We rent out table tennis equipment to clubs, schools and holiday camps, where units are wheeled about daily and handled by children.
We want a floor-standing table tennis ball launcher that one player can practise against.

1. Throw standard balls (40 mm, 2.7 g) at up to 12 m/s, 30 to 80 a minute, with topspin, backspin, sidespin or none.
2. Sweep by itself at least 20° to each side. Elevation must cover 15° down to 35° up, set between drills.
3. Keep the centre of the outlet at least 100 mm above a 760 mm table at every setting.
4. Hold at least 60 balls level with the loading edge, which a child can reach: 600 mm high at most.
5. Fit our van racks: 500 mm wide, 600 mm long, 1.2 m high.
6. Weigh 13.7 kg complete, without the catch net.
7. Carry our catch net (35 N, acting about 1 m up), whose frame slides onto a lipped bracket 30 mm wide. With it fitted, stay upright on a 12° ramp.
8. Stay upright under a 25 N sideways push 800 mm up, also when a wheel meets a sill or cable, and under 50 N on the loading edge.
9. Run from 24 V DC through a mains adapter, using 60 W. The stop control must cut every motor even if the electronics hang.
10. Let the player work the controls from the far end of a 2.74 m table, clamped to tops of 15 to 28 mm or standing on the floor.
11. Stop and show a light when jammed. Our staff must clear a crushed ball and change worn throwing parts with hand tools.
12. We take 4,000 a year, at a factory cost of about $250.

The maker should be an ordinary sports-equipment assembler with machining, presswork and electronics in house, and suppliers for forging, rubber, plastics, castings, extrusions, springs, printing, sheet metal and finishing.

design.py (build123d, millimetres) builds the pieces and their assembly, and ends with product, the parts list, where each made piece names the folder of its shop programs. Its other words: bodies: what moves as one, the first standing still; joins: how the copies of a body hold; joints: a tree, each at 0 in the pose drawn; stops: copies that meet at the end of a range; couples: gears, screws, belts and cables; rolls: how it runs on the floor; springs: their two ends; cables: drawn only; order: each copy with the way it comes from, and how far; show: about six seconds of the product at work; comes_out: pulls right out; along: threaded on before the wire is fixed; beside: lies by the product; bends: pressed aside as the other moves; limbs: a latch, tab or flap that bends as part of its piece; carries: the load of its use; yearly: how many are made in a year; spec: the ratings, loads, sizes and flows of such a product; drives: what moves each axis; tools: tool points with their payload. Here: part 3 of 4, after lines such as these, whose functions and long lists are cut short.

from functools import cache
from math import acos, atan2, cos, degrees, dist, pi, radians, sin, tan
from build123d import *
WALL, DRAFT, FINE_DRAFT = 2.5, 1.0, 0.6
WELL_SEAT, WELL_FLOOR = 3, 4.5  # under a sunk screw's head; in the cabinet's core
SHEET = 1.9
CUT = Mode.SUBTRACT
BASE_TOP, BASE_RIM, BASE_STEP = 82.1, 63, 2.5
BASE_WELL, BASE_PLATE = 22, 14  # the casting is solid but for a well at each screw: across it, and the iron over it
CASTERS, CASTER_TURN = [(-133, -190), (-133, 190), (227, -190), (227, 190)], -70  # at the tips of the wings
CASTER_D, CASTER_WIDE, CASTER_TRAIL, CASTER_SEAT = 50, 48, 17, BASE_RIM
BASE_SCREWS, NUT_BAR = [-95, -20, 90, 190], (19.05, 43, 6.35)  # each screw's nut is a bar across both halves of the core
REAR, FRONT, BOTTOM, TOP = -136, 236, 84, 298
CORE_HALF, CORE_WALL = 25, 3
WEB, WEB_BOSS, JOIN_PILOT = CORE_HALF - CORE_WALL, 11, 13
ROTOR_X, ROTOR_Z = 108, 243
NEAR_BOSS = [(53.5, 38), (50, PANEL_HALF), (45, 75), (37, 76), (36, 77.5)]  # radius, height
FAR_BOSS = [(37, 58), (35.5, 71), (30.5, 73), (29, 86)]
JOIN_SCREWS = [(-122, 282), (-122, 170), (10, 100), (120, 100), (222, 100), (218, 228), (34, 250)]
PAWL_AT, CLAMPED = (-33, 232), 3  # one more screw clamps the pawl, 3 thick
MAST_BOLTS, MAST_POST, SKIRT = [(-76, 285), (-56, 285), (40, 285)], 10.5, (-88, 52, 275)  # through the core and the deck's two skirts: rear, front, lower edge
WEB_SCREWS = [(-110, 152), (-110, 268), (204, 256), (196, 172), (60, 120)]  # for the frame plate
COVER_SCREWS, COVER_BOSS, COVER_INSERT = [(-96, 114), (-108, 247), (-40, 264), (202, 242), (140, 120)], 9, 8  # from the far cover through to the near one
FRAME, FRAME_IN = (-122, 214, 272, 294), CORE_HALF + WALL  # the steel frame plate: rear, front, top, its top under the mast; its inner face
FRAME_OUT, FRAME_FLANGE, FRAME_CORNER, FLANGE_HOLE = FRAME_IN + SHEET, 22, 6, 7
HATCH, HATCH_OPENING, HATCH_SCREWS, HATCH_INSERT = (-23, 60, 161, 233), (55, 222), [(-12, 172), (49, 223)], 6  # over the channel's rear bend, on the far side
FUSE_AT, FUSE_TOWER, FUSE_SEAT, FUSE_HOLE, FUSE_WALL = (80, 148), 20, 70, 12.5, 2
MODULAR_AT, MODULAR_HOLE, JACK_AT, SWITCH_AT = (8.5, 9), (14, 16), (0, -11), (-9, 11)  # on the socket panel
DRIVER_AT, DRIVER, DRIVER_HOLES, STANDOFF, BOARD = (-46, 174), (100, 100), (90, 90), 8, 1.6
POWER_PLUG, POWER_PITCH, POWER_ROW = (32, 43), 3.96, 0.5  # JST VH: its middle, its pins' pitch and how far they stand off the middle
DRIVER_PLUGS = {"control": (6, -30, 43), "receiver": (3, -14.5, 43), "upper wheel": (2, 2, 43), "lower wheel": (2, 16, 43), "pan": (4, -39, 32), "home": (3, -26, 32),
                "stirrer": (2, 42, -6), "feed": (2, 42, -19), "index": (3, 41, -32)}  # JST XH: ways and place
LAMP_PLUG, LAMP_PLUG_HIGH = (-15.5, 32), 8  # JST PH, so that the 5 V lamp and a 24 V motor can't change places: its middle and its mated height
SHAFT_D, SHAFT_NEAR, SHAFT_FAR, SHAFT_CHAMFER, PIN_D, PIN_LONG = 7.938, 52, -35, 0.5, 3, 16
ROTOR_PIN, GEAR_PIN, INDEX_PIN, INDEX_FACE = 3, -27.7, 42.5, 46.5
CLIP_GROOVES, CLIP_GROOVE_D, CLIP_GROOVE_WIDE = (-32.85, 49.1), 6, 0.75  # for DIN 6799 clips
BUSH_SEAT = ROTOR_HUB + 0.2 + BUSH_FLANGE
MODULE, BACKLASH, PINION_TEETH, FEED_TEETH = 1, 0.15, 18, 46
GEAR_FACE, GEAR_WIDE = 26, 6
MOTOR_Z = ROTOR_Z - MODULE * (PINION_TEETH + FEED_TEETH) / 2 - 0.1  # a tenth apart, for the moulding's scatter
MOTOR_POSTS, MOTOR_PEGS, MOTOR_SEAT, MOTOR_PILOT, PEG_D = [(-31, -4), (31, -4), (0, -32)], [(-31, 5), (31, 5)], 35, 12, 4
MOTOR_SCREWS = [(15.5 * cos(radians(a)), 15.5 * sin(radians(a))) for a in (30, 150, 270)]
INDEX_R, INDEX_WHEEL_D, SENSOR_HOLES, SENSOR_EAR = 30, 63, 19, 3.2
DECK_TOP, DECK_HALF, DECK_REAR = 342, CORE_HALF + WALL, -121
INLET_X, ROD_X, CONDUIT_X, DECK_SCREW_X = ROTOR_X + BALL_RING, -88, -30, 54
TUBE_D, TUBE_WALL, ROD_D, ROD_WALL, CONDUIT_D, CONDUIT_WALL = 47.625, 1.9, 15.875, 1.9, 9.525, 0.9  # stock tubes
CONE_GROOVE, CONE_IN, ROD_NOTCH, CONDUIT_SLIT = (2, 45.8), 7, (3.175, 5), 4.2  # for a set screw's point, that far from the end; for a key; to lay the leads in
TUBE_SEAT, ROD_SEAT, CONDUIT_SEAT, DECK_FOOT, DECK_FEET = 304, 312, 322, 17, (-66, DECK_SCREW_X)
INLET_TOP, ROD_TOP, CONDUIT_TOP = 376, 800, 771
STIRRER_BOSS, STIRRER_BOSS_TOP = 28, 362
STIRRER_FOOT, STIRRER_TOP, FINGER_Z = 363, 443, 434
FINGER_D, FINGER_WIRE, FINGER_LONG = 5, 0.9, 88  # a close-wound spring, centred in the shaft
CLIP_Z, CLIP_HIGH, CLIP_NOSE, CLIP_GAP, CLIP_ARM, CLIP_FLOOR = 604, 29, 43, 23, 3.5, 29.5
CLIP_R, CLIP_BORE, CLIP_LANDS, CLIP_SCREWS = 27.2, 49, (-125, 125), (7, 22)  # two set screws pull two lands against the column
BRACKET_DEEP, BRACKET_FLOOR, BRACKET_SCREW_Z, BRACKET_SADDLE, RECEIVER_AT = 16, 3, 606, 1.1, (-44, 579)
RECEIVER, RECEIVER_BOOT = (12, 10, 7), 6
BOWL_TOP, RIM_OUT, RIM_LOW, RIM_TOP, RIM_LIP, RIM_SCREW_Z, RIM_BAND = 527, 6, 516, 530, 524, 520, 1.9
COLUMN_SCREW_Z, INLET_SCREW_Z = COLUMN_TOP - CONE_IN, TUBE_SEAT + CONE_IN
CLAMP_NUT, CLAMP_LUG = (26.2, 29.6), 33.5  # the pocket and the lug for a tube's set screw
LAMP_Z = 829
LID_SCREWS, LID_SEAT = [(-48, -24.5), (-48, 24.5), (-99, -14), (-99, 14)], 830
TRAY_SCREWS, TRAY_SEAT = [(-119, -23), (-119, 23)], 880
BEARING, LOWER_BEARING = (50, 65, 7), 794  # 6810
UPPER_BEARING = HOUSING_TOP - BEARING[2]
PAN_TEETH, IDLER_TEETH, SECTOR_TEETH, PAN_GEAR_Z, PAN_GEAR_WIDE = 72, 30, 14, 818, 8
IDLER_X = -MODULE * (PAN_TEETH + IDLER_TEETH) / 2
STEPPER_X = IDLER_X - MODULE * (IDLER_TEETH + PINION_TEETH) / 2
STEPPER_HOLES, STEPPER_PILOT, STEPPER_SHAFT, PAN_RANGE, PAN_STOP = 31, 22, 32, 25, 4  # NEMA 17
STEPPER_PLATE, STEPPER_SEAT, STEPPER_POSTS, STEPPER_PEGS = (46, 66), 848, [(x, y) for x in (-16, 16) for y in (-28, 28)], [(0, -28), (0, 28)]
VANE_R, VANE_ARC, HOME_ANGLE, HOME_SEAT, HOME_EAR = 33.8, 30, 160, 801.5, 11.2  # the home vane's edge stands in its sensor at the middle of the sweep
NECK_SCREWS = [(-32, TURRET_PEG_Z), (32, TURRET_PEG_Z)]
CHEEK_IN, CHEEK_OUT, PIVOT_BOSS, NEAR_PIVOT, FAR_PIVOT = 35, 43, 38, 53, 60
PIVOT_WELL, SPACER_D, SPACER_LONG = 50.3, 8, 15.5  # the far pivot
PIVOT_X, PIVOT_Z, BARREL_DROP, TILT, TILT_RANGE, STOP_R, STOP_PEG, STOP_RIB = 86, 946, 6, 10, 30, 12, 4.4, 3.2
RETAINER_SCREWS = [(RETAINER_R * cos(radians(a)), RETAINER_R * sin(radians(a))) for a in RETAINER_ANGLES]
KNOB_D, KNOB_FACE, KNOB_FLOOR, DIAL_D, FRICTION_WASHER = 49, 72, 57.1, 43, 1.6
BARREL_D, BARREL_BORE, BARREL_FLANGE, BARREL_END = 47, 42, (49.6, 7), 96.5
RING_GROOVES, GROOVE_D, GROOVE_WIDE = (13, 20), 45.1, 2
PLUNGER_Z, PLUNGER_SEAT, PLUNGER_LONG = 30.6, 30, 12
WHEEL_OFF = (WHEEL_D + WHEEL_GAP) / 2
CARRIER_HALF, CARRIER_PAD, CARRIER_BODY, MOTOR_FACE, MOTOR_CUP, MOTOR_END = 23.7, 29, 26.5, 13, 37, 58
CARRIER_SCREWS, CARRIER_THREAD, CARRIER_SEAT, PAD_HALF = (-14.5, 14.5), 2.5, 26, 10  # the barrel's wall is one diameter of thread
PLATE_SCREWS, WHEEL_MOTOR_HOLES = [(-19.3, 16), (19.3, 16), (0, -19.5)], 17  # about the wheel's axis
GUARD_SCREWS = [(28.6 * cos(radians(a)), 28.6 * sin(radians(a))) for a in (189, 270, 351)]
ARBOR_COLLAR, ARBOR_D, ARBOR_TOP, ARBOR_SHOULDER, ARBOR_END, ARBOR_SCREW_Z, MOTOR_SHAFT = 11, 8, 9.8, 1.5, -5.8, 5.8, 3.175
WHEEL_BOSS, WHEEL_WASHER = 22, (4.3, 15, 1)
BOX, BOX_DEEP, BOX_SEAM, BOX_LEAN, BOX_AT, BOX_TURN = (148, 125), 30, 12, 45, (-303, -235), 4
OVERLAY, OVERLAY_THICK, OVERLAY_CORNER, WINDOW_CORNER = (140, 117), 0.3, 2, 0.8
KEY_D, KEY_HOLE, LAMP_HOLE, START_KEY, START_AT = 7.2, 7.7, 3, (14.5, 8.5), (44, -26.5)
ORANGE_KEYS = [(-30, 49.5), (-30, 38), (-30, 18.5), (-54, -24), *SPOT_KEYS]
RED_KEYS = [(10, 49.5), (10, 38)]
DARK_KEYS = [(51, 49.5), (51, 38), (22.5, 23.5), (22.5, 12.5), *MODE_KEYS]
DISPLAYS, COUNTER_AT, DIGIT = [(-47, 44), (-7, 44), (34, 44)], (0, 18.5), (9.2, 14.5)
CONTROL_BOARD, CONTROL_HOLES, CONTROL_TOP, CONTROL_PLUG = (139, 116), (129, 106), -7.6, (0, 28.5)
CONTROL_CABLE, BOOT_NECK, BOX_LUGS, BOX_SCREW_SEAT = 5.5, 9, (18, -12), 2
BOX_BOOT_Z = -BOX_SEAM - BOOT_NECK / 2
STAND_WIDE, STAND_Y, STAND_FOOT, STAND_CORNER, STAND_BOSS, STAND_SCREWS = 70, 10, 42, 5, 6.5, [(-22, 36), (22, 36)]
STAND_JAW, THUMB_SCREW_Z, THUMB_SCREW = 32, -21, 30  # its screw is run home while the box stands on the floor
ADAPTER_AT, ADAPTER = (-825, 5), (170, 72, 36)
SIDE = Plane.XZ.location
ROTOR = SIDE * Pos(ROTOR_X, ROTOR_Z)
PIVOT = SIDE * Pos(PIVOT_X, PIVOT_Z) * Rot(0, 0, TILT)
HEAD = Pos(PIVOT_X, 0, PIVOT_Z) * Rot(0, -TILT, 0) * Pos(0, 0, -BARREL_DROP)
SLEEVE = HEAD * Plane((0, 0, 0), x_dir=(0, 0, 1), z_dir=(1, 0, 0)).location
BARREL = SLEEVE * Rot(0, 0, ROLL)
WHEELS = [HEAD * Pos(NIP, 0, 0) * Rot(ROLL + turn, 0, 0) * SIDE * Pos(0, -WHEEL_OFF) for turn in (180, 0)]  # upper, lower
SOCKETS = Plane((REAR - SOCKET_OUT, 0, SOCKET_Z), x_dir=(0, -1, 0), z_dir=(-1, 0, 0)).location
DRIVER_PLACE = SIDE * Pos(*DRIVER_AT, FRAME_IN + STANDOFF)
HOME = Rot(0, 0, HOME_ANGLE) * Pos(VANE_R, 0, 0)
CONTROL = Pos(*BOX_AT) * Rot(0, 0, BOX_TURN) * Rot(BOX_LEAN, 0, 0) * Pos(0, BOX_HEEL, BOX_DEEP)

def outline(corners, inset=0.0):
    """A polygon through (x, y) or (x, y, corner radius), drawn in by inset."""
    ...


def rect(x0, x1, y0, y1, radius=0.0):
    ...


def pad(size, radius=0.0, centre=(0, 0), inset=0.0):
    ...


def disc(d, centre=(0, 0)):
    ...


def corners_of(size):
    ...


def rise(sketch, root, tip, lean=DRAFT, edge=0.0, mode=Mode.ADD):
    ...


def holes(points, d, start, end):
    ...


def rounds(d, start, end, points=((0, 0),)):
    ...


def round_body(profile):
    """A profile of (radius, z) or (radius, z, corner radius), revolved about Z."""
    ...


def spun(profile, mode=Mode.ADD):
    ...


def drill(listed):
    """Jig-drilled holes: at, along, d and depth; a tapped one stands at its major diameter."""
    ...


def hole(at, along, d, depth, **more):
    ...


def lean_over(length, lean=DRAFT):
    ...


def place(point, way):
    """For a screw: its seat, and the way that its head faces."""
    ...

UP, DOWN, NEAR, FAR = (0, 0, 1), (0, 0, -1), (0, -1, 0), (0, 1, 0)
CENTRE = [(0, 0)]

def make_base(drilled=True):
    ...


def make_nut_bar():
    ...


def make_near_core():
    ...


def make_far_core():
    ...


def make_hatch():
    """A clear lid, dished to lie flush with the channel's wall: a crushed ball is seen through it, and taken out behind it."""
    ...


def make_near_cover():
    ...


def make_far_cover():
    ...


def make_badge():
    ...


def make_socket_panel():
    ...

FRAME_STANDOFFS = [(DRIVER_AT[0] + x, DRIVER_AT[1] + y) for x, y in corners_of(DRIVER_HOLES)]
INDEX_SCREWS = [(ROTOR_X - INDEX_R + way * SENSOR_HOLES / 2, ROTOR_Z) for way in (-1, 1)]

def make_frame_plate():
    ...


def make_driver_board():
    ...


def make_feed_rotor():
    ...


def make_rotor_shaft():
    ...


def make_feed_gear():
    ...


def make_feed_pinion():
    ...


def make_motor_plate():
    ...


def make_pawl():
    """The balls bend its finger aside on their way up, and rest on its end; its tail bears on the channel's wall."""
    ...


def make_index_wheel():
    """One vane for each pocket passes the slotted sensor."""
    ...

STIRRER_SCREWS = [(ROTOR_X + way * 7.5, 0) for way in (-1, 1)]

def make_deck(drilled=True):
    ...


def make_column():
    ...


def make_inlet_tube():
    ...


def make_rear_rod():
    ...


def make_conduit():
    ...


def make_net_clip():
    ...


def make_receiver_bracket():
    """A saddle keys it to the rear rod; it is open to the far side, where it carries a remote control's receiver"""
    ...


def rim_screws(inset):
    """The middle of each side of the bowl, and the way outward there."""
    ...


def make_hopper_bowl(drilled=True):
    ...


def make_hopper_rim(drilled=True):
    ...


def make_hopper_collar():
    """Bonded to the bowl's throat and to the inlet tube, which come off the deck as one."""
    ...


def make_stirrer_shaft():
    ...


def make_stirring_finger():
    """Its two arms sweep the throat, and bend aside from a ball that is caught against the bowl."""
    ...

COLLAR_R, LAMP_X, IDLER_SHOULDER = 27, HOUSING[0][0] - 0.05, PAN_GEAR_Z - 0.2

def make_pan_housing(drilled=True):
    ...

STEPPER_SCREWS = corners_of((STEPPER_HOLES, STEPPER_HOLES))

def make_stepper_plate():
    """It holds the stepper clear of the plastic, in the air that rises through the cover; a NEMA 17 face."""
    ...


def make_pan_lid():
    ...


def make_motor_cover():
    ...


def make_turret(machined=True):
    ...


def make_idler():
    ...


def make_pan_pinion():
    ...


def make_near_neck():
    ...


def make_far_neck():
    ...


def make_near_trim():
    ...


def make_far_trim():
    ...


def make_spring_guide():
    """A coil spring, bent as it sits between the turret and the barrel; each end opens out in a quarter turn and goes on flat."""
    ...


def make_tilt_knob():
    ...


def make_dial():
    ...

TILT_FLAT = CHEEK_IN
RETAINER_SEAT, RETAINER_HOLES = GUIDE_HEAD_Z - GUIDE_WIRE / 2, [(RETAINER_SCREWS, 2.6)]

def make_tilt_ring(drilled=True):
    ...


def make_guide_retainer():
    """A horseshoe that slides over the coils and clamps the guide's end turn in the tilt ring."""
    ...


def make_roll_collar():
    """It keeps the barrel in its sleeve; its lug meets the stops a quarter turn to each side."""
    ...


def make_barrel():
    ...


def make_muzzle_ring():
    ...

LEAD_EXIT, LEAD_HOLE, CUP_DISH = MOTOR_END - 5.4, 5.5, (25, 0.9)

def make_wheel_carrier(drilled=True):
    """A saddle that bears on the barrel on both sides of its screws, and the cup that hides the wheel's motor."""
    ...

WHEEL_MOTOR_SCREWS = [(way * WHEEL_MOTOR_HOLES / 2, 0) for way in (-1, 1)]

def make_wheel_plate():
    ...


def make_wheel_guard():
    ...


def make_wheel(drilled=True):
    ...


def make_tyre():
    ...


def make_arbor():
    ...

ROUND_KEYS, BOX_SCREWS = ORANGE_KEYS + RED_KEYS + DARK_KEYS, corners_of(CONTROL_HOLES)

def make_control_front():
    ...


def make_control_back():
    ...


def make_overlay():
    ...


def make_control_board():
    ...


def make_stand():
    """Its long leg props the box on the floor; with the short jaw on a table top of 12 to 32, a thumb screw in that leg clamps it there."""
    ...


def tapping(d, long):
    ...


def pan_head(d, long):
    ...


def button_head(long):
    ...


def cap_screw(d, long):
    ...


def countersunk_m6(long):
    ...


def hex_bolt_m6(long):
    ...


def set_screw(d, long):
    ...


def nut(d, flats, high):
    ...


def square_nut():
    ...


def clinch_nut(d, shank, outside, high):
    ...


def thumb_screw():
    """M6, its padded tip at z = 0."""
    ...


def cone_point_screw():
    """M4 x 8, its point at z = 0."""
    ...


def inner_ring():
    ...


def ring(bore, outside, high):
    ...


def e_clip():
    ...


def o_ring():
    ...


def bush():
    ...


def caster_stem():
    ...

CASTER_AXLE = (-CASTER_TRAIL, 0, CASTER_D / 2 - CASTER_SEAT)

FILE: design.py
def caster_hood(brake=False):
    """With brake, the hood and its pedal are one piece"""
    r = CASTER_D / 2
    with BuildPart() as p:
        with Locations(Plane(CASTER_AXLE, x_dir=(1, 0, 0), z_dir=NEAR)):
            Cylinder(r + 2.8, CASTER_WIDE)
            fillet(p.edges().filter_by(GeomType.CIRCLE), 1.5)
            Cylinder(r + 1, CASTER_WIDE, mode=CUT)
            Box(3 * r, 2 * r, CASTER_WIDE, align=(Align.CENTER, Align.MAX, Align.CENTER), mode=CUT)
            Cylinder(r - 1.5, 13)
            Box(2 * r + 3, 6, 12, align=(Align.CENTER, Align.MIN, Align.CENTER))
            Cylinder(3.6, CASTER_WIDE, mode=CUT)
        rounds(13.6, -3.1, -30)
        holes(CENTRE, 8.1, 0, -26.1)
        if brake:
            heel, axle_z = CASTER_AXLE[0] - r, CASTER_AXLE[2]
            rise(rect(heel - 11.5, heel - 1.5, -10, 10), axle_z + 3, axle_z + 7, 0)
    return p.part


def caster_wheels():
    r, half = CASTER_D / 2, CASTER_WIDE / 2
    with BuildPart() as p:
        for way in (-1, 1):
            spun([(0, way * 7.2), (r, way * 7.2, 1), (r, way * half, 4), (r - 6, way * half), (r - 7, way * (half - 1.5)), (0, way * (half - 0.5))])
        rounds(7, -8, 8)
    return p.part


def motor_shaft(d, long, flat_from):
    with BuildPart() as p:
        rounds(d, -4, long)
        if flat_from:
            rise(rect(d / 2 - 0.5, d, -d, d), flat_from, long, 0, mode=CUT)
    return p.part


def motor_case(steps, shaft, screws, thread):
    """A round motor behind its face at z = 0: steps of diameter, from and to."""
    with BuildPart() as p:
        for d, start, end in steps:
            rounds(d, start, end)
        holes(CENTRE, shaft + 0.06, -4, 5)
        holes(screws, thread, 0, -5)
    return p.part


def wheel_motor():
    """Its end cap carries a two-way socket."""
    at = (0, -10.2, MOTOR_FACE - LEAD_EXIT)
    with BuildPart() as p:
        add(motor_case([(27.7, -37.8, 0), (10, 0, 2.5), (10, -40.3, -37.8)], MOTOR_SHAFT, WHEEL_MOTOR_SCREWS, 3))
        with Locations(at):
            Box(6.4, 6.4, 4.2)
        with Locations(Pos(at) * Pos(0, -1, 0)):
            Box(4.17, 6, 2.57, mode=CUT)
    return p.part


def motor_plug():
    """Its boot fills the hole in the motor's cup."""
    with BuildPart() as p:
        rise(pad((4.2, 2.6)), 8.2, 14, 0)
        spun([(0, 14), (LEAD_HOLE / 2 - 0.1, 14), (LEAD_HOLE / 2 - 0.1, 20), (1.7, 24), (0, 24)])
    return p.part


def stepper_case():
    """With the socket for its lead on one side."""
    with BuildPart() as p:
        extrude(pad((42.3, 42.3)), -48)
        chamfer(p.edges().filter_by(Axis.Z), 4)
        rounds(STEPPER_PILOT, 0, 2)
        holes(CENTRE, 5.06, -4, 2)
        holes(STEPPER_SCREWS, 3, 0, -5)
        rise(pad((7, 16), centre=(-24, 0)), -34, -42, 0)
    return p.part


def slot_sensor(ear, screws):
    """Its ear reaches from and to along X."""
    with BuildPart() as p:
        extrude(rect(*ear, -3.5, 3.5, 2), SENSOR_EAR)
        extrude(pad((12.6, 7)), 13)
        rise(pad((5.4, 8)), 5, 13, 0, mode=CUT)
        holes([(x, 0) for x in screws], 3.2, 0, SENSOR_EAR)
    return p.part


@cache
def plug(ways):
    """A JST XH header and the keyed plug that pulls out of it, as one piece"""
    with BuildPart() as p:
        extrude(pad((2.5 * ways + 2.4, 5.75)), 7)
        extrude(pad((2.5 * ways + 0.8, 4.1)), 9.8)
    return p.part


def side_plug(ways):
    """The same lying on its side, open toward +Y"""
    with BuildPart() as p:
        extrude(rect(-1.25 * ways - 1.2, 1.25 * ways + 1.2, -2.3, 9.2), 6.1)
        rise(rect(-1.25 * ways - 0.4, 1.25 * ways + 0.4, 9.2, 12), 1, 5.1, 0)
    return p.part


def inlet_plug():
    """A JST VH header and its latched plug, as one piece"""
    with BuildPart() as p:
        extrude(pad((7.9, 8.5)), 16.5)
    return p.part


def lamp_plug():
    """A two-way JST PH header and its keyed plug, as one piece"""
    with BuildPart() as p:
        extrude(pad((5.9, 4.5)), LAMP_PLUG_HIGH)
    return p.part


def modular_socket():
    """It snaps into the panel, and has a pocket for the plug's latch."""
    half = MODULAR_HOLE[0] / 2
    with BuildPart() as p:
        extrude(pad(MODULAR_HOLE, 1, inset=-1), 1.5)
        extrude(pad(MODULAR_HOLE, inset=0.05), -18)
        extrude(outline([(-half - 0.45, -WALL), (half + 0.45, -WALL), (half - 0.1, -WALL - 4), (0.1 - half, -WALL - 4)]).moved(SIDE), 3, both=True)
        rise(pad((9.8, 6.8)), 1.5, -9, 0, mode=CUT)
        rise(pad((6.2, 8)), -3, -9, 0, mode=CUT)
        holes(CENTRE, 3.6, -9, -18)  # its leads run in to the spring contacts, which bear on the plug
    return p.part


def modular_plug():
    with BuildPart() as p:
        rise(pad((9.65, 6.65)), -9, 1.6, 0)
        extrude(outline([(-3, -3.05), (-3.9, -3.05), (-3.3, -7), (-3, -7)]).moved(Plane.YZ.location), 3, both=True)
        rise(pad((12, 10), 2.5), 1.6, 9, 4)
        spun([(0, 9), (4.8, 9), (3.5, 25), (0, 25)])
        holes(CENTRE, CONTROL_CABLE, -6, 25)  # the cable runs in to the contacts
    return p.part


def fuse_holder():
    """It snaps into its hole; its cap unscrews, with a coin, to give up the fuse."""
    r = FUSE_HOLE / 2
    with BuildPart() as p:
        spun([(0, -30), (3, -30), (3, -24), (r - 0.05, -24), (r - 0.05, -FUSE_WALL - 4), (r + 0.45, -FUSE_WALL), (r - 0.05, -FUSE_WALL), (r - 0.05, 0), (8.5, 0), (8.5, 3), (8, 3), (8, 12, 1), (0, 12)])
        rise(pad((10, 1.6)), 12, 10, 0, mode=CUT)
    return p.part


def rocker_switch():
    with BuildPart() as p:
        extrude(pad((21, 15)), 2)
        extrude(pad((19, 12.7)), -11)
        extrude(pad((7.8, 4.8)), -17.1)
        extrude(outline([(-8.3, 2), (8.3, 2), (8.3, 5.1), (0, 3.1), (-8.3, 2.2)]).moved(SIDE), 5, both=True)
    return p.part


def dc_jack():
    with BuildPart() as p:
        spun([(0, -14), (3.25, -14), (3.25, -9), (4, -9), (4, 0), (5.5, 0), (5.5, 2), (2.8, 2), (2.8, -7), (0, -7)])
        rise(rect(3.5, 5, -5, 5), 0, -9, 0, mode=CUT)
    return p.part


def dc_plug():
    return round_body([(0, -7), (2.79, -7), (2.79, 2), (4.5, 2), (4.5, 14), (2.6, 24), (0, 24)])


def cable_boot():
    """Moulded on the control cable: a square neck between two flanges that pinch the box's wall, and a ribbed tail."""
    with BuildPart() as p:
        rise(pad((BOOT_NECK - 0.05, BOOT_NECK - 0.05)), 0.2 - WALL, 0, 0)
        rise(pad((13, 13), 1.5), 0.2 - WALL, -WALL - 1.8, 0)
        rise(pad((13, 13), 1.5), 0, 2, 0)
        spun([(0, 2), (6.2, 2), (3.8, 21), (0, 21)])
        for z in (5, 9, 13, 17):
            spun([(3.2, z), (7, z), (7, z + 1.4), (3.2, z + 1.4)], CUT)
        holes(CENTRE, CONTROL_CABLE, -WALL - 2, 21)
    return p.part


def conduit_cap():
    """Slit, so that it goes on over the leads."""
    r = CONDUIT_D / 2
    bore = r - 0.15  # rubber, stretched 3% over the tube
    with BuildPart() as p:
        spun([(bore, -5), (r + 1, -5), (r + 1, 2.5, 1), (3.5, 2.5, 1), (3.5, 0), (bore, 0)])
        rise(rect(0, 2 * r, -0.3, 0.3), -5, 2.5, 0, mode=CUT)
    return p.part


def panel_lamp():
    return round_body([(0, -6.5), (3.6, -6.5), (4.4, -2.8), (3.95, -2.8), (3.95, 0), (7.5, 0), (7.5, 9, 1.5), (4.5, 9), (4.5, 6), (0, 8)])


def spring_plunger():
    """Its acetal nose stands 2.5 into the barrel and lets one ball by for each pocket; case and nose are one piece"""
    return round_body([(0, -2.5), (1.2, -2.5, 1), (1.2, 0), (2.5, 0), (2.5, PLUNGER_LONG), (0, PLUNGER_LONG)])


def receiver():
    wide, high, deep = RECEIVER
    with BuildPart() as p:
        rise(pad((wide, high), 2), 0, deep, 0, edge=1)
        drill([hole((0, -high / 2, deep / 2), FAR, 2.52, 7)])  # its lead's socket
    return p.part


def receiver_plug():
    return round_body([(0, -6.5), (1.25, -6.5), (1.25, 0), (RECEIVER_BOOT / 2, 0), (RECEIVER_BOOT / 2, 10), (1.4, 21), (0, 21)])


def adapter():
    with BuildPart() as p:
        extrude(pad(ADAPTER[:2], 5), ADAPTER[2])
        fillet(p.edges().group_by(Axis.Z)[-1], 3)
    return p.part


def key(cap, case=(6, 6)):
    """A switch and its cap as one piece"""
    with BuildPart() as p:
        extrude(pad(case), 3.5)
        rounds(3.4, 3.5, 5)
        rise(cap, 5, 1.4 - CONTROL_TOP, 0, edge=1)
    return p.part


def display(digits):
    wide, high = DIGIT
    with BuildPart() as p:
        extrude(pad((digits * wide, high)), 7)
        with Locations((0, 0, 7)), GridLocations(wide, 0, digits, 1):
            with GridLocations(0, 4.6, 1, 3):
                Box(3.6, 1, 0.6, mode=CUT)
            with GridLocations(5, 4.6, 2, 2):
                Box(1, 3.4, 0.6, mode=CUT)
    return p.part


# ---------------------------------------------------------------- assembly

def side(points, height):
    """Screws of the side-drawn pieces, their heads that far out: + on the near side, - on the far."""
    return [SIDE * place((x, y, height), (0, 0, height)) for x, y in points]


def spots(frame, points, height, way=UP):
    return [frame * place((x, y, height), way) for x, y in points]


WORLD, FLIP = Location(), Rot(180, 0, 0)
FEED_MOTOR = SIDE * Pos(ROTOR_X, MOTOR_Z, -MOTOR_SEAT - SHEET)
STIRRER = Pos(ROTOR_X, 0, STIRRER_BOSS_TOP - WALL)
STEPPER = Pos(STEPPER_X, 0, STEPPER_SEAT + SHEET) * FLIP
HOPPER = Pos(INLET_X, 0, 0)
BRACKET_FACE = ROD_D / 2 - BRACKET_SADDLE
RECEIVER_PLUG_AT = (RECEIVER_AT[0], BRACKET_FACE + BRACKET_FLOOR + RECEIVER[2] / 2, RECEIVER_AT[1] + RECEIVER[1] / 2)
SKIRT_FACE = DECK_HALF - lean_over(TOP - MAST_BOLTS[0][1] - 5, FINE_DRAFT)  # under a bolt's washer
WHEEL_MOTORS = [at * Rot(0, 0, turn) for at, turn in zip(WHEELS, (0, 180))]  # both sockets face down
CASTER_PLACES = [Pos(x, y, CASTER_SEAT) * Rot(0, 0, CASTER_TURN) for x, y in CASTERS]

if __name__ == "__main__":
    round_key, two_digits = key(disc(KEY_D)), display(2)
    carrier, wheel_plate, guard, wheel, tyre, arbor = make_wheel_carrier(), make_wheel_plate(), make_wheel_guard(), make_wheel(), make_tyre(), make_arbor()
    stem, hood, braked, twin, badge, nut_bar, motor, cone_point = caster_stem(), caster_hood(), caster_hood(True), caster_wheels(), make_badge(), make_nut_bar(), wheel_motor(), cone_point_screw()
    clamps = [(0, COLUMN_SCREW_Z), (INLET_X, INLET_SCREW_Z)]
    assembly = Compound(children=[
        Location() * make_base(),  # Base-1
        *[at * stem for at in CASTER_PLACES],  # Caster stem
        *[at * braked for at in CASTER_PLACES[:2]],  # Braked hood
        *[at * hood for at in CASTER_PLACES[2:]],  # Caster hood
        *[at * Pos(CASTER_AXLE) * SIDE * twin for at in CASTER_PLACES],  # Caster wheels
        *[place((x, 0, BASE_TOP - BASE_PLATE), DOWN) * countersunk_m6(30) for x in BASE_SCREWS],  # Base screw
        *[Pos(x, 0, BOTTOM + CORE_WALL + lean_over(NUT_BAR[1] / 2, FINE_DRAFT) + NUT_BAR[2] / 2) * nut_bar for x in BASE_SCREWS],  # Nut bar
        SIDE * make_near_core(),  # Near core-1
        SIDE * make_far_core(),  # Far core-1
        *[at * tapping(3.5, 16) for at in side(JOIN_SCREWS + [PAWL_AT], -WELL_FLOOR)],  # Core screw
        SIDE * make_hatch(),  # Hatch-1
        *[at * ring(4, 5, -HATCH_INSERT) for at in side(HATCH_SCREWS, -CORE_HALF)],  # Hatch insert
        *[at * pan_head(4, 8) for at in side(HATCH_SCREWS, -CORE_HALF - WALL)],  # Hatch screw
        side([FUSE_AT], -FUSE_SEAT)[0] * fuse_holder(),  # Fuse holder-1
        SIDE * make_frame_plate(),  # Frame plate-1
        *[at * tapping(3.5, 13) for at in side(WEB_SCREWS, FRAME_OUT)],  # Frame screw
        *[at * clinch_nut(5, 6.4, 8.7, 2) for at in side(MAST_BOLTS, FRAME_OUT)],  # Mast nut
        *[at * ring(5.3, 10, 1) for at in side(MAST_BOLTS, -SKIRT_FACE)],  # Mast washer
        *[at * cap_screw(5, 65) for at in side(MAST_BOLTS, -SKIRT_FACE - 1)],  # Mast bolt
        SIDE * make_near_cover(),  # Near cover-1
        *[at * ring(4, 5, -COVER_INSERT) for at in spots(SIDE, COVER_SCREWS, CORE_HALF, DOWN)],  # Cover insert
        SIDE * make_far_cover(),  # Far cover-1
        *[at * cap_screw(4, 60) for at in side(COVER_SCREWS, -CORE_HALF - WELL_SEAT)],  # Cover screw
        ROTOR * Pos(0, 0, NEAR_BOSS[-1][1] - 0.5) * badge,  # Badge-1
        SIDE * Pos(ROTOR_X, MOTOR_Z, 0.5 - FAR_BOSS[-1][1]) * FLIP * badge,  # Badge-2
        SOCKETS * make_socket_panel(),  # Socket panel-1
        SOCKETS * Pos(SWITCH_AT) * Rot(0, 0, 90) * rocker_switch(),  # Main switch-1
        SOCKETS * Pos(JACK_AT) * dc_jack(),  # Power jack-1
        SOCKETS * Pos(*JACK_AT, -WALL - 4) * nut(8, 13, 4),  # Jack nut-1
        SOCKETS * Pos(JACK_AT) * dc_plug(),  # Power plug-1
        Pos(ADAPTER_AT) * adapter(),  # Mains adapter-1
        SOCKETS * Pos(MODULAR_AT) * modular_socket(),  # Modular socket-1
        SOCKETS * Pos(MODULAR_AT) * modular_plug(),  # Modular plug-1
        *[at * ring(3, 4.2, STANDOFF) for at in spots(SIDE, FRAME_STANDOFFS, FRAME_IN)],  # Standoff
        DRIVER_PLACE * make_driver_board(),  # Driver board-1
        *[at * pan_head(3, 6) for at in spots(DRIVER_PLACE, corners_of(DRIVER_HOLES), BOARD)],  # Board screw
        *[DRIVER_PLACE * Pos(x, y, BOARD) * plug(2) for ways, x, y in DRIVER_PLUGS.values() if ways == 2],  # Two-way plug
        *[DRIVER_PLACE * Pos(x, y, BOARD) * plug(3) for ways, x, y in DRIVER_PLUGS.values() if ways == 3],  # Three-way plug
        DRIVER_PLACE * Pos(*DRIVER_PLUGS["pan"][1:], BOARD) * plug(4),  # Four-way plug-1
        DRIVER_PLACE * Pos(*DRIVER_PLUGS["control"][1:], BOARD) * plug(6),  # Six-way plug-1
        DRIVER_PLACE * Pos(*POWER_PLUG, BOARD) * inlet_plug(),  # Inlet plug-1
        DRIVER_PLACE * Pos(*LAMP_PLUG, BOARD) * lamp_plug(),  # Lamp plug-1

        ROTOR * make_feed_rotor(),  # Feed rotor-1
        ROTOR * make_rotor_shaft(),  # Rotor shaft-1
        *[ROTOR * place((-PIN_LONG / 2, 0, z), (1, 0, 0)) * ring(0, PIN_D, PIN_LONG) for z in (ROTOR_PIN, GEAR_PIN, INDEX_PIN)],  # Cross pin
        *[at * bush() for way in (1, -1) for at in side([(ROTOR_X, ROTOR_Z)], way * BUSH_SEAT)],  # Bush
        ROTOR * Pos(0, 0, -GEAR_FACE - GEAR_WIDE) * make_feed_gear(),  # Feed gear-1
        *[ROTOR * Pos(0, 0, z + 0.03) * Rot(0, 0, -90) * e_clip() for z in CLIP_GROOVES],  # Shaft clip
        ROTOR * Pos(0, 0, INDEX_FACE) * make_index_wheel(),  # Index wheel-1
        ROTOR * Pos(-INDEX_R, 0, FRAME_OUT) * slot_sensor((-12.7, 12.7), (-SENSOR_HOLES / 2, SENSOR_HOLES / 2)),  # Index sensor-1
        *[at * tapping(2.9, 13) for at in side(INDEX_SCREWS, FRAME_OUT + SENSOR_EAR)],  # Index sensor screw
        SIDE * Pos(PAWL_AT) * make_pawl(),  # Pawl-1
        FEED_MOTOR * make_motor_plate(),  # Motor plate-1
        FEED_MOTOR * motor_case([(37, -22, 0), (33, -44, -22), (MOTOR_PILOT, 0, 2)], 6, MOTOR_SCREWS, 3),  # Feed motor-1
        FEED_MOTOR * Rot(0, 0, 90) * motor_shaft(6, 11, 3),  # Feed motor shaft-1
        FEED_MOTOR * Pos(0, 0, MOTOR_SEAT + SHEET - GEAR_FACE - GEAR_WIDE - 0.5) * Rot(0, 0, 90) * make_feed_pinion(),  # Feed pinion-1
        *[at * pan_head(3, 6) for at in spots(FEED_MOTOR, MOTOR_SCREWS, SHEET)],  # Feed motor screw
        *[at * tapping(3.5, 13) for at in spots(FEED_MOTOR, MOTOR_POSTS, 0, DOWN)],  # Motor plate screw

        Location() * make_deck(),  # Deck-1
        Pos(DECK_SCREW_X, 0, TOP + 3) * cap_screw(4, 12),  # Deck screw-1
        Pos(DECK_SCREW_X, 0, TOP - CORE_WALL - 0.04) * FLIP * square_nut(),  # Deck nut-1
        STIRRER * motor_case([(20, -44, 0), (7, 0, 1.5)], 4, [(x - ROTOR_X, y) for x, y in STIRRER_SCREWS], 2.5),  # Stirrer motor-1
        STIRRER * motor_shaft(4, 13.5, 4),  # Stirrer motor shaft-1
        *[at * pan_head(2.5, 6) for at in spots(WORLD, STIRRER_SCREWS, STIRRER_BOSS_TOP)],  # Stirrer motor screw
        Pos(ROTOR_X, 0, STIRRER_FOOT) * make_stirrer_shaft(),  # Stirrer shaft-1
        place((ROTOR_X + 4.5, 0, STIRRER_FOOT + 5), (1, 0, 0)) * set_screw(2.5, 3),  # Stirrer screw-1
        place((ROTOR_X - FINGER_LONG / 2, 0, FINGER_Z), (1, 0, 0)) * make_stirring_finger(),  # Stirring finger-1
        Pos(ROTOR_X, 0, FINGER_Z + FINGER_D / 2 + 6) * set_screw(3, 6),  # Finger screw-1
        Pos(0, 0, TUBE_SEAT) * make_column(),  # Column-1
        Pos(INLET_X, 0, TUBE_SEAT) * make_inlet_tube(),  # Inlet tube-1
        Pos(ROD_X, 0, ROD_SEAT) * make_rear_rod(),  # Rear rod-1
        Pos(CONDUIT_X, 0, CONDUIT_SEAT) * make_conduit(),  # Conduit-1
        Pos(CONDUIT_X, 0, CONDUIT_TOP) * conduit_cap(),  # Conduit cap-1
        *[Plane((x, CLAMP_NUT[1] - 0.15, z), x_dir=UP, z_dir=NEAR).location * nut(4, 7, 3.2) for x, z in clamps],  # Tube nut
        *[place((x, CONE_GROOVE[1] / 2, z), FAR) * cone_point for x, z in clamps],  # Tube screw
        Pos(0, 0, CLIP_Z) * make_net_clip(),  # Net clip-1
        *[place((TUBE_D / 2 + 5, 0, CLIP_Z + z), (1, 0, 0)) * set_screw(4, 5) for z in CLIP_SCREWS],  # Clip screw
        Pos(0, BRACKET_FACE, 0) * SIDE * make_receiver_bracket(),  # Receiver bracket-1
        place((ROD_X, BRACKET_FACE + BRACKET_FLOOR, BRACKET_SCREW_Z), FAR) * pan_head(2.5, 4),  # Bracket screw-1
        Pos(0, BRACKET_FACE + BRACKET_FLOOR, 0) * SIDE * Pos(RECEIVER_AT) * FLIP * receiver(),  # Receiver-1
        Pos(RECEIVER_PLUG_AT) * receiver_plug(),  # Receiver plug-1
        HOPPER * make_hopper_bowl(),  # Hopper bowl-1
        HOPPER * make_hopper_rim(),  # Hopper rim-1
        HOPPER * make_hopper_collar(),  # Hopper collar-1
        *[HOPPER * place(at, way) * tapping(2.9, 8) for at, way in rim_screws(-RIM_OUT)],  # Rim screw

        Location() * make_pan_housing(),  # Pan housing-1
        Location() * make_pan_lid(),  # Pan lid-1
        *[at * tapping(2.9, 13) for at in spots(WORLD, LID_SCREWS, LID_SEAT - WELL_SEAT, DOWN)],  # Lid screw
        Location() * make_motor_cover(),  # Motor cover-1
        *[at * tapping(2.9, 13) for at in spots(WORLD, TRAY_SCREWS, TRAY_SEAT - WELL_SEAT, DOWN)],  # Motor cover screw
        *[Pos(0, 0, z) * ring(57.6, *BEARING[1:]) for z in (LOWER_BEARING, UPPER_BEARING)],  # Bearing outer ring
        *[Pos(0, 0, z) * inner_ring() for z in (LOWER_BEARING, UPPER_BEARING)],  # Bearing inner ring
        Location() * make_turret(),  # Turret-1
        Pos(IDLER_X, 0, PAN_GEAR_Z) * make_idler(),  # Idler-1
        Pos(STEPPER_X, 0, STEPPER_SEAT) * make_stepper_plate(),  # Stepper plate-1
        *[at * tapping(2.9, 9.5) for at in spots(STEPPER, STEPPER_POSTS, 0, DOWN)],  # Stepper plate screw
        STEPPER * stepper_case(),  # Pan motor-1
        STEPPER * motor_shaft(5, STEPPER_SHAFT, 6),  # Pan motor shaft-1
        Pos(STEPPER_X, 0, PAN_GEAR_Z) * make_pan_pinion(),  # Pan pinion-1
        *[at * pan_head(3, 6) for at in spots(STEPPER, STEPPER_SCREWS, SHEET)],  # Pan motor screw
        HOME * Pos(0, 0, HOME_SEAT) * slot_sensor((0, HOME_EAR + 3.3), [HOME_EAR]),  # Home sensor-1
        HOME * Pos(HOME_EAR, 0, HOME_SEAT + SENSOR_EAR) * tapping(2.9, 9.5),  # Home sensor screw-1
        place((LAMP_X, 0, LAMP_Z), (1, 0, 0)) * panel_lamp(),  # Jam lamp-1

        SIDE * make_near_neck(),  # Near neck-1
        SIDE * make_far_neck(),  # Far neck-1
        *[at * tapping(2.9, 13) for at in side(NECK_SCREWS, -WELL_SEAT)],  # Neck screw
        SIDE * make_near_trim(),  # Near trim-1
        SIDE * make_far_trim(),  # Far trim-1
        Location() * make_spring_guide(),  # Spring guide-1
        SLEEVE * make_tilt_ring(),  # Tilt ring-1
        SLEEVE * Pos(0, 0, RETAINER_SEAT - SHEET) * make_guide_retainer(),  # Guide retainer-1
        *[at * tapping(2.2, 6.5) for at in spots(SLEEVE, RETAINER_SCREWS, RETAINER_SEAT - SHEET, DOWN)],  # Retainer screw
        *[PIVOT * place((0, 0, way * (TILT_FLAT - WALL - 0.2)), (0, 0, -way)) * nut(6, 10, 5.2) for way in (1, -1)],  # Pivot nut
        PIVOT * Pos(0, 0, NEAR_PIVOT) * ring(6.4, 12, FRICTION_WASHER),  # Friction washer-1
        PIVOT * make_tilt_knob(),  # Tilt knob-1
        PIVOT * Pos(0, 0, KNOB_FLOOR) * hex_bolt_m6(30),  # Knob bolt-1
        PIVOT * Pos(0, 0, KNOB_FACE - 2) * make_dial(),  # Dial-1
        PIVOT * Pos(0, 0, -TILT_FLAT) * FLIP * ring(6.2, SPACER_D, SPACER_LONG),  # Pivot spacer-1
        PIVOT * Pos(0, 0, -TILT_FLAT - SPACER_LONG) * FLIP * ring(6.4, 12, 1.6),  # Pivot washer-1
        PIVOT * Pos(0, 0, -TILT_FLAT - SPACER_LONG - 1.6) * FLIP * cap_screw(6, 25),  # Pivot screw-1

        BARREL * make_barrel(),  # Barrel-1
        *[BARREL * Pos(0, 0, z) * o_ring() for z in RING_GROOVES],  # O-ring
        BARREL * make_roll_collar(),  # Roll collar-1
        BARREL * place((BARREL_BORE / 2, 0, PLUNGER_Z), (1, 0, 0)) * spring_plunger(),  # Spring plunger-1
        BARREL * Plane((PLUNGER_SEAT, 0, PLUNGER_Z), x_dir=(0, 1, 0), z_dir=(1, 0, 0)).location * nut(5, 8, 2.7),  # Plunger nut-1
        BARREL * make_muzzle_ring(),  # Muzzle ring-1
        *[at * carrier for at in WHEELS],  # Wheel carrier

        *[at * pan_head(CARRIER_THREAD, 5) for frame in WHEELS for at in spots(frame, [(x, WHEEL_OFF) for x in CARRIER_SCREWS], CARRIER_SEAT)],  # Carrier screw
        *[at * Pos(0, 0, MOTOR_FACE - SHEET) * wheel_plate for at in WHEELS],  # Wheel plate
        *[at * tapping(2.9, 9.5) for frame in WHEELS for at in spots(frame, PLATE_SCREWS, MOTOR_FACE - SHEET, DOWN)],  # Wheel plate screw
        *[at * Pos(0, 0, MOTOR_FACE) * FLIP * motor for at in WHEEL_MOTORS],  # Wheel motor
        *[at * Pos(0, 0, MOTOR_FACE) * FLIP * motor_shaft(MOTOR_SHAFT, 11, 3.5) for at in WHEELS],  # Wheel motor shaft
        *[at * pan_head(3, 5) for frame in WHEELS for at in spots(frame, WHEEL_MOTOR_SCREWS, MOTOR_FACE - SHEET, DOWN)],  # Wheel motor screw
        *[at * Plane((0, 0, LEAD_EXIT), x_dir=(1, 0, 0), z_dir=FAR).location * motor_plug() for at in WHEEL_MOTORS],  # Motor plug
        *[at * arbor for at in WHEELS],  # Arbor
        *[at * place((MOTOR_SHAFT / 2 - 0.5 + 4, 0, ARBOR_SCREW_Z), (1, 0, 0)) * set_screw(3, 4) for at in WHEELS],  # Set screw
        WHEELS[0] * wheel,  # Upper wheel-1
        WHEELS[0] * tyre,  # Upper tyre-1
        WHEELS[1] * wheel,  # Lower wheel-1
        WHEELS[1] * tyre,  # Lower tyre-1
        *[at * Pos(0, 0, ARBOR_END - 1.2) * ring(*WHEEL_WASHER) for at in WHEELS],  # Wheel washer
        *[at * Pos(0, 0, ARBOR_END - 1.2) * FLIP * button_head(6) for at in WHEELS],  # Wheel screw
        *[at * guard for at in WHEELS],  # Wheel guard
        *[at * tapping(2.2, 6.5) for frame in WHEELS for at in spots(frame, GUARD_SCREWS, MOTOR_FACE)],  # Guard screw

        CONTROL * make_control_front(),  # Control front-1
        CONTROL * make_control_back(),  # Control back-1
        CONTROL * Pos(0, 0, -OVERLAY_THICK) * make_overlay(),  # Overlay-1
        CONTROL * Pos(0, 0, CONTROL_TOP - BOARD) * make_control_board(),  # Control board-1
        *[at * round_key for at in spots(CONTROL, ORANGE_KEYS, CONTROL_TOP)],  # Orange key
        *[at * round_key for at in spots(CONTROL, RED_KEYS, CONTROL_TOP)],  # Red key
        *[at * round_key for at in spots(CONTROL, DARK_KEYS, CONTROL_TOP)],  # Dark key
        CONTROL * Pos(*START_AT, CONTROL_TOP) * key(pad(START_KEY, 1.5), (9.4, 9)),  # Start key-1
        *[CONTROL * Pos(*at, CONTROL_TOP) * two_digits for at in DISPLAYS],  # Display
        CONTROL * Pos(*COUNTER_AT, CONTROL_TOP) * display(3),  # Counter display-1
        CONTROL * Pos(*CONTROL_PLUG, CONTROL_TOP - BOARD) * Rot(0, 180, 0) * side_plug(6),  # Side plug-1
        CONTROL * Plane((0, BOX[1] / 2, BOX_BOOT_Z), x_dir=(1, 0, 0), z_dir=FAR).location * cable_boot(),  # Cable boot-1
        *[at * tapping(2.9, 9.5) for at in spots(CONTROL, BOX_SCREWS, CONTROL_TOP - BOARD - BOX_SCREW_SEAT, DOWN)],  # Control screw
        CONTROL * Pos(0, 0, -BOX_DEEP) * make_stand(),  # Stand-1
        *[at * tapping(2.9, 9.5) for at in spots(CONTROL, STAND_SCREWS, -BOX_DEEP - SHEET, DOWN)],  # Stand screw
        CONTROL * place((0, STAND_Y + SHEET, THUMB_SCREW_Z - BOX_DEEP), FAR) * clinch_nut(6, 8.7, 11, 4),  # Stand nut-1
        CONTROL * place((0, STAND_Y + THUMB_SCREW, THUMB_SCREW_Z - BOX_DEEP), NEAR) * thumb_screw(),  # Thumb screw-1
    ])


# ---------------------------------------------------------------- product

def made(name, material, finish, folder=None, **more):
    return {name: {"folder": folder or name.lower().replace(" ", "_"), "material": material, "finish": finish, **more}}


def bought(what, *names, **more):
    return {name: {"bought": what, **more} for name in names}


def face_threads(points, d, pitch):
    return [{"male": False, "d": d, "pitch": pitch, "from": [x, y, 0], "to": [x, y, -5]} for x, y in points]


def copies(name, last, first=1):
    return [f"{name}-{k}" for k in range(first, last + 1)]


def point(frame, *at):
    return [round(v, 3) for v in (frame * Pos(*at)).position]


def toward(frame, *way):
    return [round(b - a, 6) for a, b in zip(frame.position, (frame * Pos(*way)).position)]


def put(names, way=None, travel=30, **more):
    return {"put": [names] if isinstance(names, str) else names, **({"from": list(way), "travel": travel} if way else {}), **more}


def group(name, *steps):
    return {"group": name, "steps": list(steps)}


def hinge(name, on, at, axis, span=None, **more):
    return {"name": name, "type": "hinge", "on": on, "moves": name, "at": list(at), "axis": list(axis), **({"range": span} if span else {}), **more}


def lead(d, *stations, finish="black rubber"):
    """A cable through stations (x, y, z), each with its direction after it where that is set, and on the frame unless a body is named before it."""
    rows = [("frame", *s) if not isinstance(s[0], str) else s for s in stations]
    through = []
    for k, (body, x, y, z, *way) in enumerate(rows):
        legs = [Vector(b[1:4]) - Vector(a[1:4]) for a, b in zip(rows[max(k - 1, 0):k + 1], rows[max(k, 1):k + 2])]
        heading = Vector(way[0]) if way else sum((leg.normalized() for leg in legs), Vector())
        through.append([body, [x, y, z], [round(v, 3) for v in heading.normalized()]])
    return {"d": d, "finish": finish, "through": through}


def from_plug(name, aside=0.0):
    """Where a lead leaves its plug on the driver board."""
    x, y, high = (*DRIVER_PLUGS[name][1:], 9.8) if name in DRIVER_PLUGS else {"power": (*POWER_PLUG, 16.5), "lamp": (*LAMP_PLUG, LAMP_PLUG_HIGH)}[name]
    return (*point(DRIVER_PLACE, x + aside, y, BOARD + high + 0.7), UP if y > 40 else (0, -0.6, 0.8))


def through_window(name, x, z, aside=0.0):
    """From a plug, over the board's top edge and in through the window."""
    start = from_plug(name, aside)
    over = [] if start[2] > DRIVER_AT[1] + 40 else [(start[0], -54, 220, UP)]
    return [start, *over, (x, -FRAME_OUT - 1, z, FAR), (x, 1 - WEB, z, FAR)]


def wheel_lead(k):
    """Its last stretch, into the motor's plug."""
    return [("head", *point(WHEEL_MOTORS[k], 0, out, LEAD_EXIT), toward(WHEEL_MOTORS[k], 0, -1, 0)) for out in (32, 24)]


def up_tube(x, y, low, high):
    return (x, y, low, UP), (x, y, high, UP)


def wheel_steps(k):
    """One wheel's motor, carrier and guard, built aside; k is 0 for the upper wheel and 1 for the lower."""
    n, out, back, name = k + 1, toward(WHEELS[k], 0, 0, -1), toward(WHEELS[k], 0, 0, 1), ("Upper", "Lower")[k]
    return [group(f"{name} wheel", put(f"{name} wheel-1"), put(f"{name} tyre-1", out)),
            group(f"{name} motor", put([f"Wheel motor-{n}", f"Wheel motor shaft-{n}"]), put(f"Wheel plate-{n}", out), put(copies("Wheel motor screw", 2 * n, 2 * n - 1), out)),
            group(f"{name} drive", put(f"Wheel carrier-{n}"), put(f"@{name} motor", out, 60), put(copies("Wheel plate screw", 3 * n, 3 * n - 2), out),
                  put(f"Arbor-{n}", out), put(f"Set screw-{n}", toward(WHEELS[k], 1, 0, 0), 10), put(f"@{name} wheel", out), put(f"Wheel washer-{n}", out), put(f"Wheel screw-{n}", out),
                  put(f"Wheel guard-{n}", out), put(copies("Guard screw", 3 * n, 3 * n - 2), back))]


def onto_barrel(k):
    """A drive comes in on a slant, so that its wheel enters the barrel's window as its saddle closes on the barrel."""
    n, slant = k + 1, radians(26)
    return [put(f"@{('Upper', 'Lower')[k]} drive", toward(WHEELS[k], 0, -cos(slant), sin(slant)), 60), put(copies("Carrier screw", 2 * n, 2 * n - 1), toward(WHEELS[k], 0, 0, 1))]


BLACK, CHAMPAGNE, ANODISED, ZINC, STEEL = "#1c1c1e plastic", "#b3a68f paint", "aluminium", "zinc steel", "steel"
POM, NYLON, GLASS_NYLON, TUBE_ALLOY = "acetal (POM)", "PA6", "PA6-GF30", "aluminium 6063-T6"
AHEAD, BEHIND, OVER = toward(HEAD, 1, 0, 0), toward(HEAD, -1, 0, 0), toward(BARREL, 1, 0, 0)
FACE, BACK = toward(CONTROL, 0, 0, 1), toward(CONTROL, 0, 0, -1)
KEYS = copies("Orange key", len(ORANGE_KEYS)) + copies("Red key", len(RED_KEYS)) + copies("Dark key", len(DARK_KEYS)) + ["Start key-1"]
READOUTS = copies("Display", 3) + ["Counter display-1"]
HOODS = copies("Braked hood", 2) + copies("Caster hood", 2)  # in the order of CASTERS: the rear ones first
PLUGS = copies("Two-way plug", 4) + copies("Three-way plug", 3) + ["Four-way plug-1", "Six-way plug-1", "Inlet plug-1", "Lamp plug-1"]
FEED_GEARMOTOR, STIRRER_GEARMOTOR = "brushed DC geared motor 37 mm, 24 V 8 W, 70:1, 60 rpm, 0.5 N m", "brushed DC geared motor 20 mm, 24 V 1.5 W, 50 rpm, 0.15 N m"
STEPPER_MOTOR = "NEMA 17 stepper motor 42 x 48 with socket and a 5 x 32 D-shaft, 24 V 1.2 A, 0.45 N m"
WHEEL_MOTOR = "brushed DC motor 27.7 x 37.8, 24 V 15 W, 8000 rpm free, two ball bearings, PTC overload cut-out, 3 A socket, 3.175 D-shaft, two M3 on 17"
CASTER, BALL_BEARING = "twin-wheel caster 50 mm, M8 x 10 stem, two of the four with foot brake", "ball bearing 6810-2RS 50 x 65 x 7"
PIVOT_AT, TURN_FEED = (PIVOT_X, 0, PIVOT_Z), FEED_TEETH / PINION_TEETH

product = {
    "name": "Two-wheel table tennis robot",
    "yearly": 4000,
    "pieces": {
        **made("Base", "cast iron", "#55575a paint"),
        **made("Near core", "ABS", BLACK), **made("Far core", "ABS", BLACK), **made("Socket panel", "ABS", BLACK), **made("Deck", "ABS", BLACK),
        **made("Near cover", "ABS", CHAMPAGNE), **made("Far cover", "ABS", CHAMPAGNE), **made("Badge", "ABS", "#3a362c plastic"),
        **made("Frame plate", "steel DC01", ZINC), **made("Motor plate", "steel DC01", ZINC), **made("Driver board", "FR4", "green"),
        **made("Nut bar", "mild steel S235", ZINC), **made("Hatch", "PC", "clear"), **made("Stepper plate", "steel DC01", ZINC), **made("Guide retainer", "steel DC01", "black paint"),
        **made("Feed rotor", POM, "white plastic"), **made("Feed gear", POM, "white plastic"), **made("Feed pinion", NYLON, "#e6dfc8 plastic"),
        **made("Pawl", POM, "white plastic"), **made("Index wheel", "ABS", BLACK), **made("Rotor shaft", "stainless steel 303", "stainless steel"),
        **made("Column", TUBE_ALLOY, ANODISED), **made("Inlet tube", TUBE_ALLOY, ANODISED), **made("Rear rod", TUBE_ALLOY, ANODISED), **made("Conduit", TUBE_ALLOY, ANODISED),
        **made("Net clip", TUBE_ALLOY, ANODISED), **made("Receiver bracket", "ABS", BLACK),
        **made("Hopper bowl", "ABS", CHAMPAGNE, inside="#c9ccc4 plastic"), **made("Hopper rim", "ABS", BLACK), **made("Hopper collar", "ABS", BLACK),
        **made("Stirrer shaft", "stainless steel 303", "stainless steel"), **made("Stirring finger", "stainless steel 304", "stainless steel"),
        **made("Pan housing", "ABS", BLACK), **made("Pan lid", "ABS", BLACK), **made("Motor cover", "ABS", "#b4b0a6 paint"),
        **made("Turret", POM, BLACK), **made("Idler", NYLON, BLACK), **made("Pan pinion", POM, "white plastic"),
        **made("Near neck", "ABS", BLACK), **made("Far neck", "ABS", BLACK), **made("Near trim", "ABS", "#cfd1d3 paint"), **made("Far trim", "ABS", "#cfd1d3 paint"),
        **made("Tilt ring", GLASS_NYLON, BLACK), **made("Tilt knob", "ABS", "chrome"), **made("Dial", "ABS", BLACK), **made("Roll collar", GLASS_NYLON, BLACK),
        **made("Barrel", "aluminium 6061-T6", ANODISED, threads=[{"male": False, "d": 5, "pitch": 0.8, "from": [BARREL_D / 2, 0, PLUNGER_Z], "to": [BARREL_BORE / 2, 0, PLUNGER_Z]}]),
        **made("Muzzle ring", "aluminium 6061-T6", ANODISED),
        **made("Wheel carrier", GLASS_NYLON, BLACK), **made("Wheel plate", "steel DC01", "black paint"), **made("Wheel guard", "PC", "clear"), **made("Arbor", "brass C360", "brass"),
        **made("Upper wheel", "ABS", "#e8641c plastic", "wheel"), **made("Lower wheel", "ABS", "#d02a2a plastic", "wheel"),
        **made("Upper tyre", "rubber NR", "#e8641c plastic", "tyre"), **made("Lower tyre", "rubber NR", "#d02a2a plastic", "tyre"),  # 35 Shore A: they press a ball with about 22 N
        **made("Control front", "ABS", BLACK), **made("Control back", "ABS", BLACK), **made("Overlay", "PET", "#b9bcba plastic"),
        **made("Control board", "FR4", "green"), **made("Stand", "steel DC01", "black paint"),

        **bought(CASTER, "Caster stem", finish=ZINC, material=STEEL, grams=18, threads=[{"male": True, "d": 8, "pitch": 1.25, "from": [0, 0, 0], "to": [0, 0, 10]}]),
        **bought(CASTER, "Braked hood", finish=BLACK, material=NYLON, grams=30),
        **bought(CASTER, "Caster hood", finish=BLACK, material=NYLON, grams=25), **bought(CASTER, "Caster wheels", finish=BLACK, material=NYLON, grams=50),
        **bought(FEED_GEARMOTOR, "Feed motor", finish=STEEL, material=STEEL, grams=197, threads=face_threads(MOTOR_SCREWS, 3, 0.5)),
        **bought(FEED_GEARMOTOR, "Feed motor shaft", finish=STEEL, material=STEEL, grams=3),
        **bought(STIRRER_GEARMOTOR, "Stirrer motor", finish=STEEL, material=STEEL, grams=45, threads=face_threads([(x - ROTOR_X, y) for x, y in STIRRER_SCREWS], 2.5, 0.45)),
        **bought(STIRRER_GEARMOTOR, "Stirrer motor shaft", finish=STEEL, material=STEEL, grams=1.5),
        **bought(STEPPER_MOTOR, "Pan motor", finish="blackened steel", material=STEEL, grams=366, threads=face_threads(STEPPER_SCREWS, 3, 0.5)),
        **bought(STEPPER_MOTOR, "Pan motor shaft", finish=STEEL, material=STEEL, grams=4),
        **bought(WHEEL_MOTOR, "Wheel motor", finish=ZINC, material=STEEL, grams=74, threads=face_threads(WHEEL_MOTOR_SCREWS, 3, 0.5)),
        **bought(WHEEL_MOTOR, "Wheel motor shaft", finish=STEEL, material=STEEL, grams=1),
        **bought(BALL_BEARING, "Bearing outer ring", "Bearing inner ring", finish=STEEL, material="bearing steel 100Cr6", grams=26),
        **bought("flanged sintered bronze bush 8 x 12 x 12", "Bush", finish="bronze", material="sintered bronze", grams=6),
        **bought("coil spring 47.6 x 2.4, 29 coils and a flared turn at each end", "Spring guide", finish="stainless steel", material="spring steel", grams=157, flexible=True),
        **bought("light spring plunger M5 x 12, 1 N, acetal nose", "Spring plunger", finish="blackened steel", material=STEEL, grams=2, threads=[{"male": True, "d": 5, "pitch": 0.8, "from": [0, 0, PLUNGER_LONG], "to": [0, 0, 0]}]),
        **bought("cone point set screw ISO 4027 M4 x 8", "Tube screw", finish="blackened steel", material=STEEL, grams=0.5, threads=[{"male": True, "d": 4, "pitch": 0.7, "from": [0, 0, 8], "to": [0, 0, 1.5]}]),
        **bought("slotted optical sensor 5 V, 5 mm slot, two ears", "Index sensor", finish=BLACK, material="PC", grams=3),
        **bought("slotted optical sensor 5 V, 5 mm slot, one ear", "Home sensor", finish=BLACK, material="PC", grams=3),
        **bought("radio remote receiver 433 MHz 5 V, cased", "Receiver", finish=BLACK, material="ABS", grams=2),
        **bought("push-in panel LED lamp 8 mm, 5 V", "Jam lamp", finish=BLACK, material=NYLON, grams=3),
        **bought("mains adapter 100-240 V to 24 V 7.5 A, double insulated", "Mains adapter", finish=BLACK, material="ABS", grams=640),
        **bought("DC plug 5.5 x 2.5, 10 A", "Power plug", finish=BLACK, material="PVC", grams=4),
        **bought("DC panel jack 5.5 x 2.5, 10 A, M8 x 1 with a flat", "Power jack", finish=ZINC, material="brass C360", grams=4, threads=[{"male": True, "d": 8, "pitch": 1, "from": [0, 0, 0], "to": [0, 0, -9]}]),
        **bought("ISO4035 M8x1", "Jack nut"), **bought("SWITCH rocker", "Main switch"),
        **bought("snap-in panel fuse holder with a 5 x 20 time-lag fuse of 3.15 A", "Fuse holder", finish=BLACK, material=NYLON, grams=8),
        **bought("snap-in modular socket 6P6C", "Modular socket", finish=BLACK, material=NYLON, grams=4), **bought("modular plug 6P6C with boot", "Modular plug", finish=BLACK, material="PC", grams=3),
        **bought("ribbed strain relief, moulded on a 5.5 mm cable of 5 m", "Cable boot", finish="black rubber", material="rubber", grams=2),
        **bought("2-way motor plug with boot, 3 A", "Motor plug", finish=BLACK, material=NYLON, grams=0.4), **bought("3-pole jack plug 2.5 with boot", "Receiver plug", finish=BLACK, material="PVC", grams=0.8),
        **bought("slit open end cap for 9.5 mm tube", "Conduit cap", finish="black rubber", material="rubber", grams=0.4),
        **{name: {"bought": f"JST XH {ways}-way header and plug, 3 A", "finish": "white plastic", "material": NYLON, "grams": 0.3 * ways}
           for name, ways in (("Two-way plug", 2), ("Three-way plug", 3), ("Four-way plug", 4), ("Six-way plug", 6))},
        **bought("JST XH 6-way side-entry header and plug, 3 A", "Side plug", finish="white plastic", material=NYLON, grams=1.8),
        **bought("JST VH 2-way header and plug, 10 A", "Inlet plug", finish="white plastic", material=NYLON, grams=1.5),
        **bought("JST PH 2-way header and plug, 2 A", "Lamp plug", finish="white plastic", material=NYLON, grams=0.3),
        **{name: {"bought": "tactile switch 6 x 6 with cap", "finish": finish, "material": NYLON, "grams": 0.5}
           for name, finish in (("Orange key", "#e0a468 plastic"), ("Red key", "#8a2438 plastic"), ("Dark key", "#34383a plastic"))},
        **bought("latching push switch 9.4 x 9 with wide cap, push on, push off", "Start key", finish="#e0a468 plastic", material=NYLON, grams=1),
        **bought("LED display, 2 digits of 0.36 inch, common cathode", "Display", finish="#2a2c2c plastic", material="PC", grams=2),
        **bought("LED display, 3 digits of 0.36 inch, common cathode", "Counter display", finish="#2a2c2c plastic", material="PC", grams=3),
        **bought("ORING 45x1.5", "O-ring"), **bought("ISO2338 3x16", "Cross pin"), **bought("DIN6799 6", "Shaft clip"), **bought("STANDOFF M3x8", "Standoff"),
        **bought("TAPPING 3.5x16", "Core screw"), **bought("TAPPING 3.5x13", "Frame screw", "Motor plate screw"),
        **bought("TAPPING 2.9x13", "Lid screw", "Motor cover screw", "Neck screw", "Index sensor screw"),
        **bought("TAPPING 2.9x9.5", "Stepper plate screw", "Home sensor screw", "Wheel plate screw", "Control screw", "Stand screw"),
        **bought("TAPPING 2.9x8", "Rim screw", finish="blackened steel"), **bought("TAPPING 2.2x6.5", "Guard screw", "Retainer screw", finish="blackened steel"),
        # The head's machine screws, the pivot screw, the base's and the mast's screws and all set screws have a locking patch
        **bought("ISO7045 M3x5", "Wheel motor screw"), **bought("ISO7045 M3x6", "Board screw", "Feed motor screw", "Pan motor screw"), **bought("ISO7045 M4x8", "Hatch screw"),
        **bought("ISO7045 M2.5x6", "Stirrer motor screw", finish="blackened steel"), **bought("ISO7045 M2.5x5", "Carrier screw", finish="blackened steel"),
        **bought("ISO7045 M2.5x4", "Bracket screw", finish="blackened steel"), **bought("ISO7380 M4x6", "Wheel screw"), **bought("ISO4026 M4x5", "Clip screw"),
        **bought("ISO4762 M4x12", "Deck screw"), **bought("ISO4762 M4x60", "Cover screw"), **bought("ISO4762 M5x65", "Mast bolt"), **bought("ISO4762 M6x25", "Pivot screw", finish="blackened steel"),
        **bought("ISO4017 M6x30", "Knob bolt"), **bought("ISO10642 M6x30", "Base screw"),
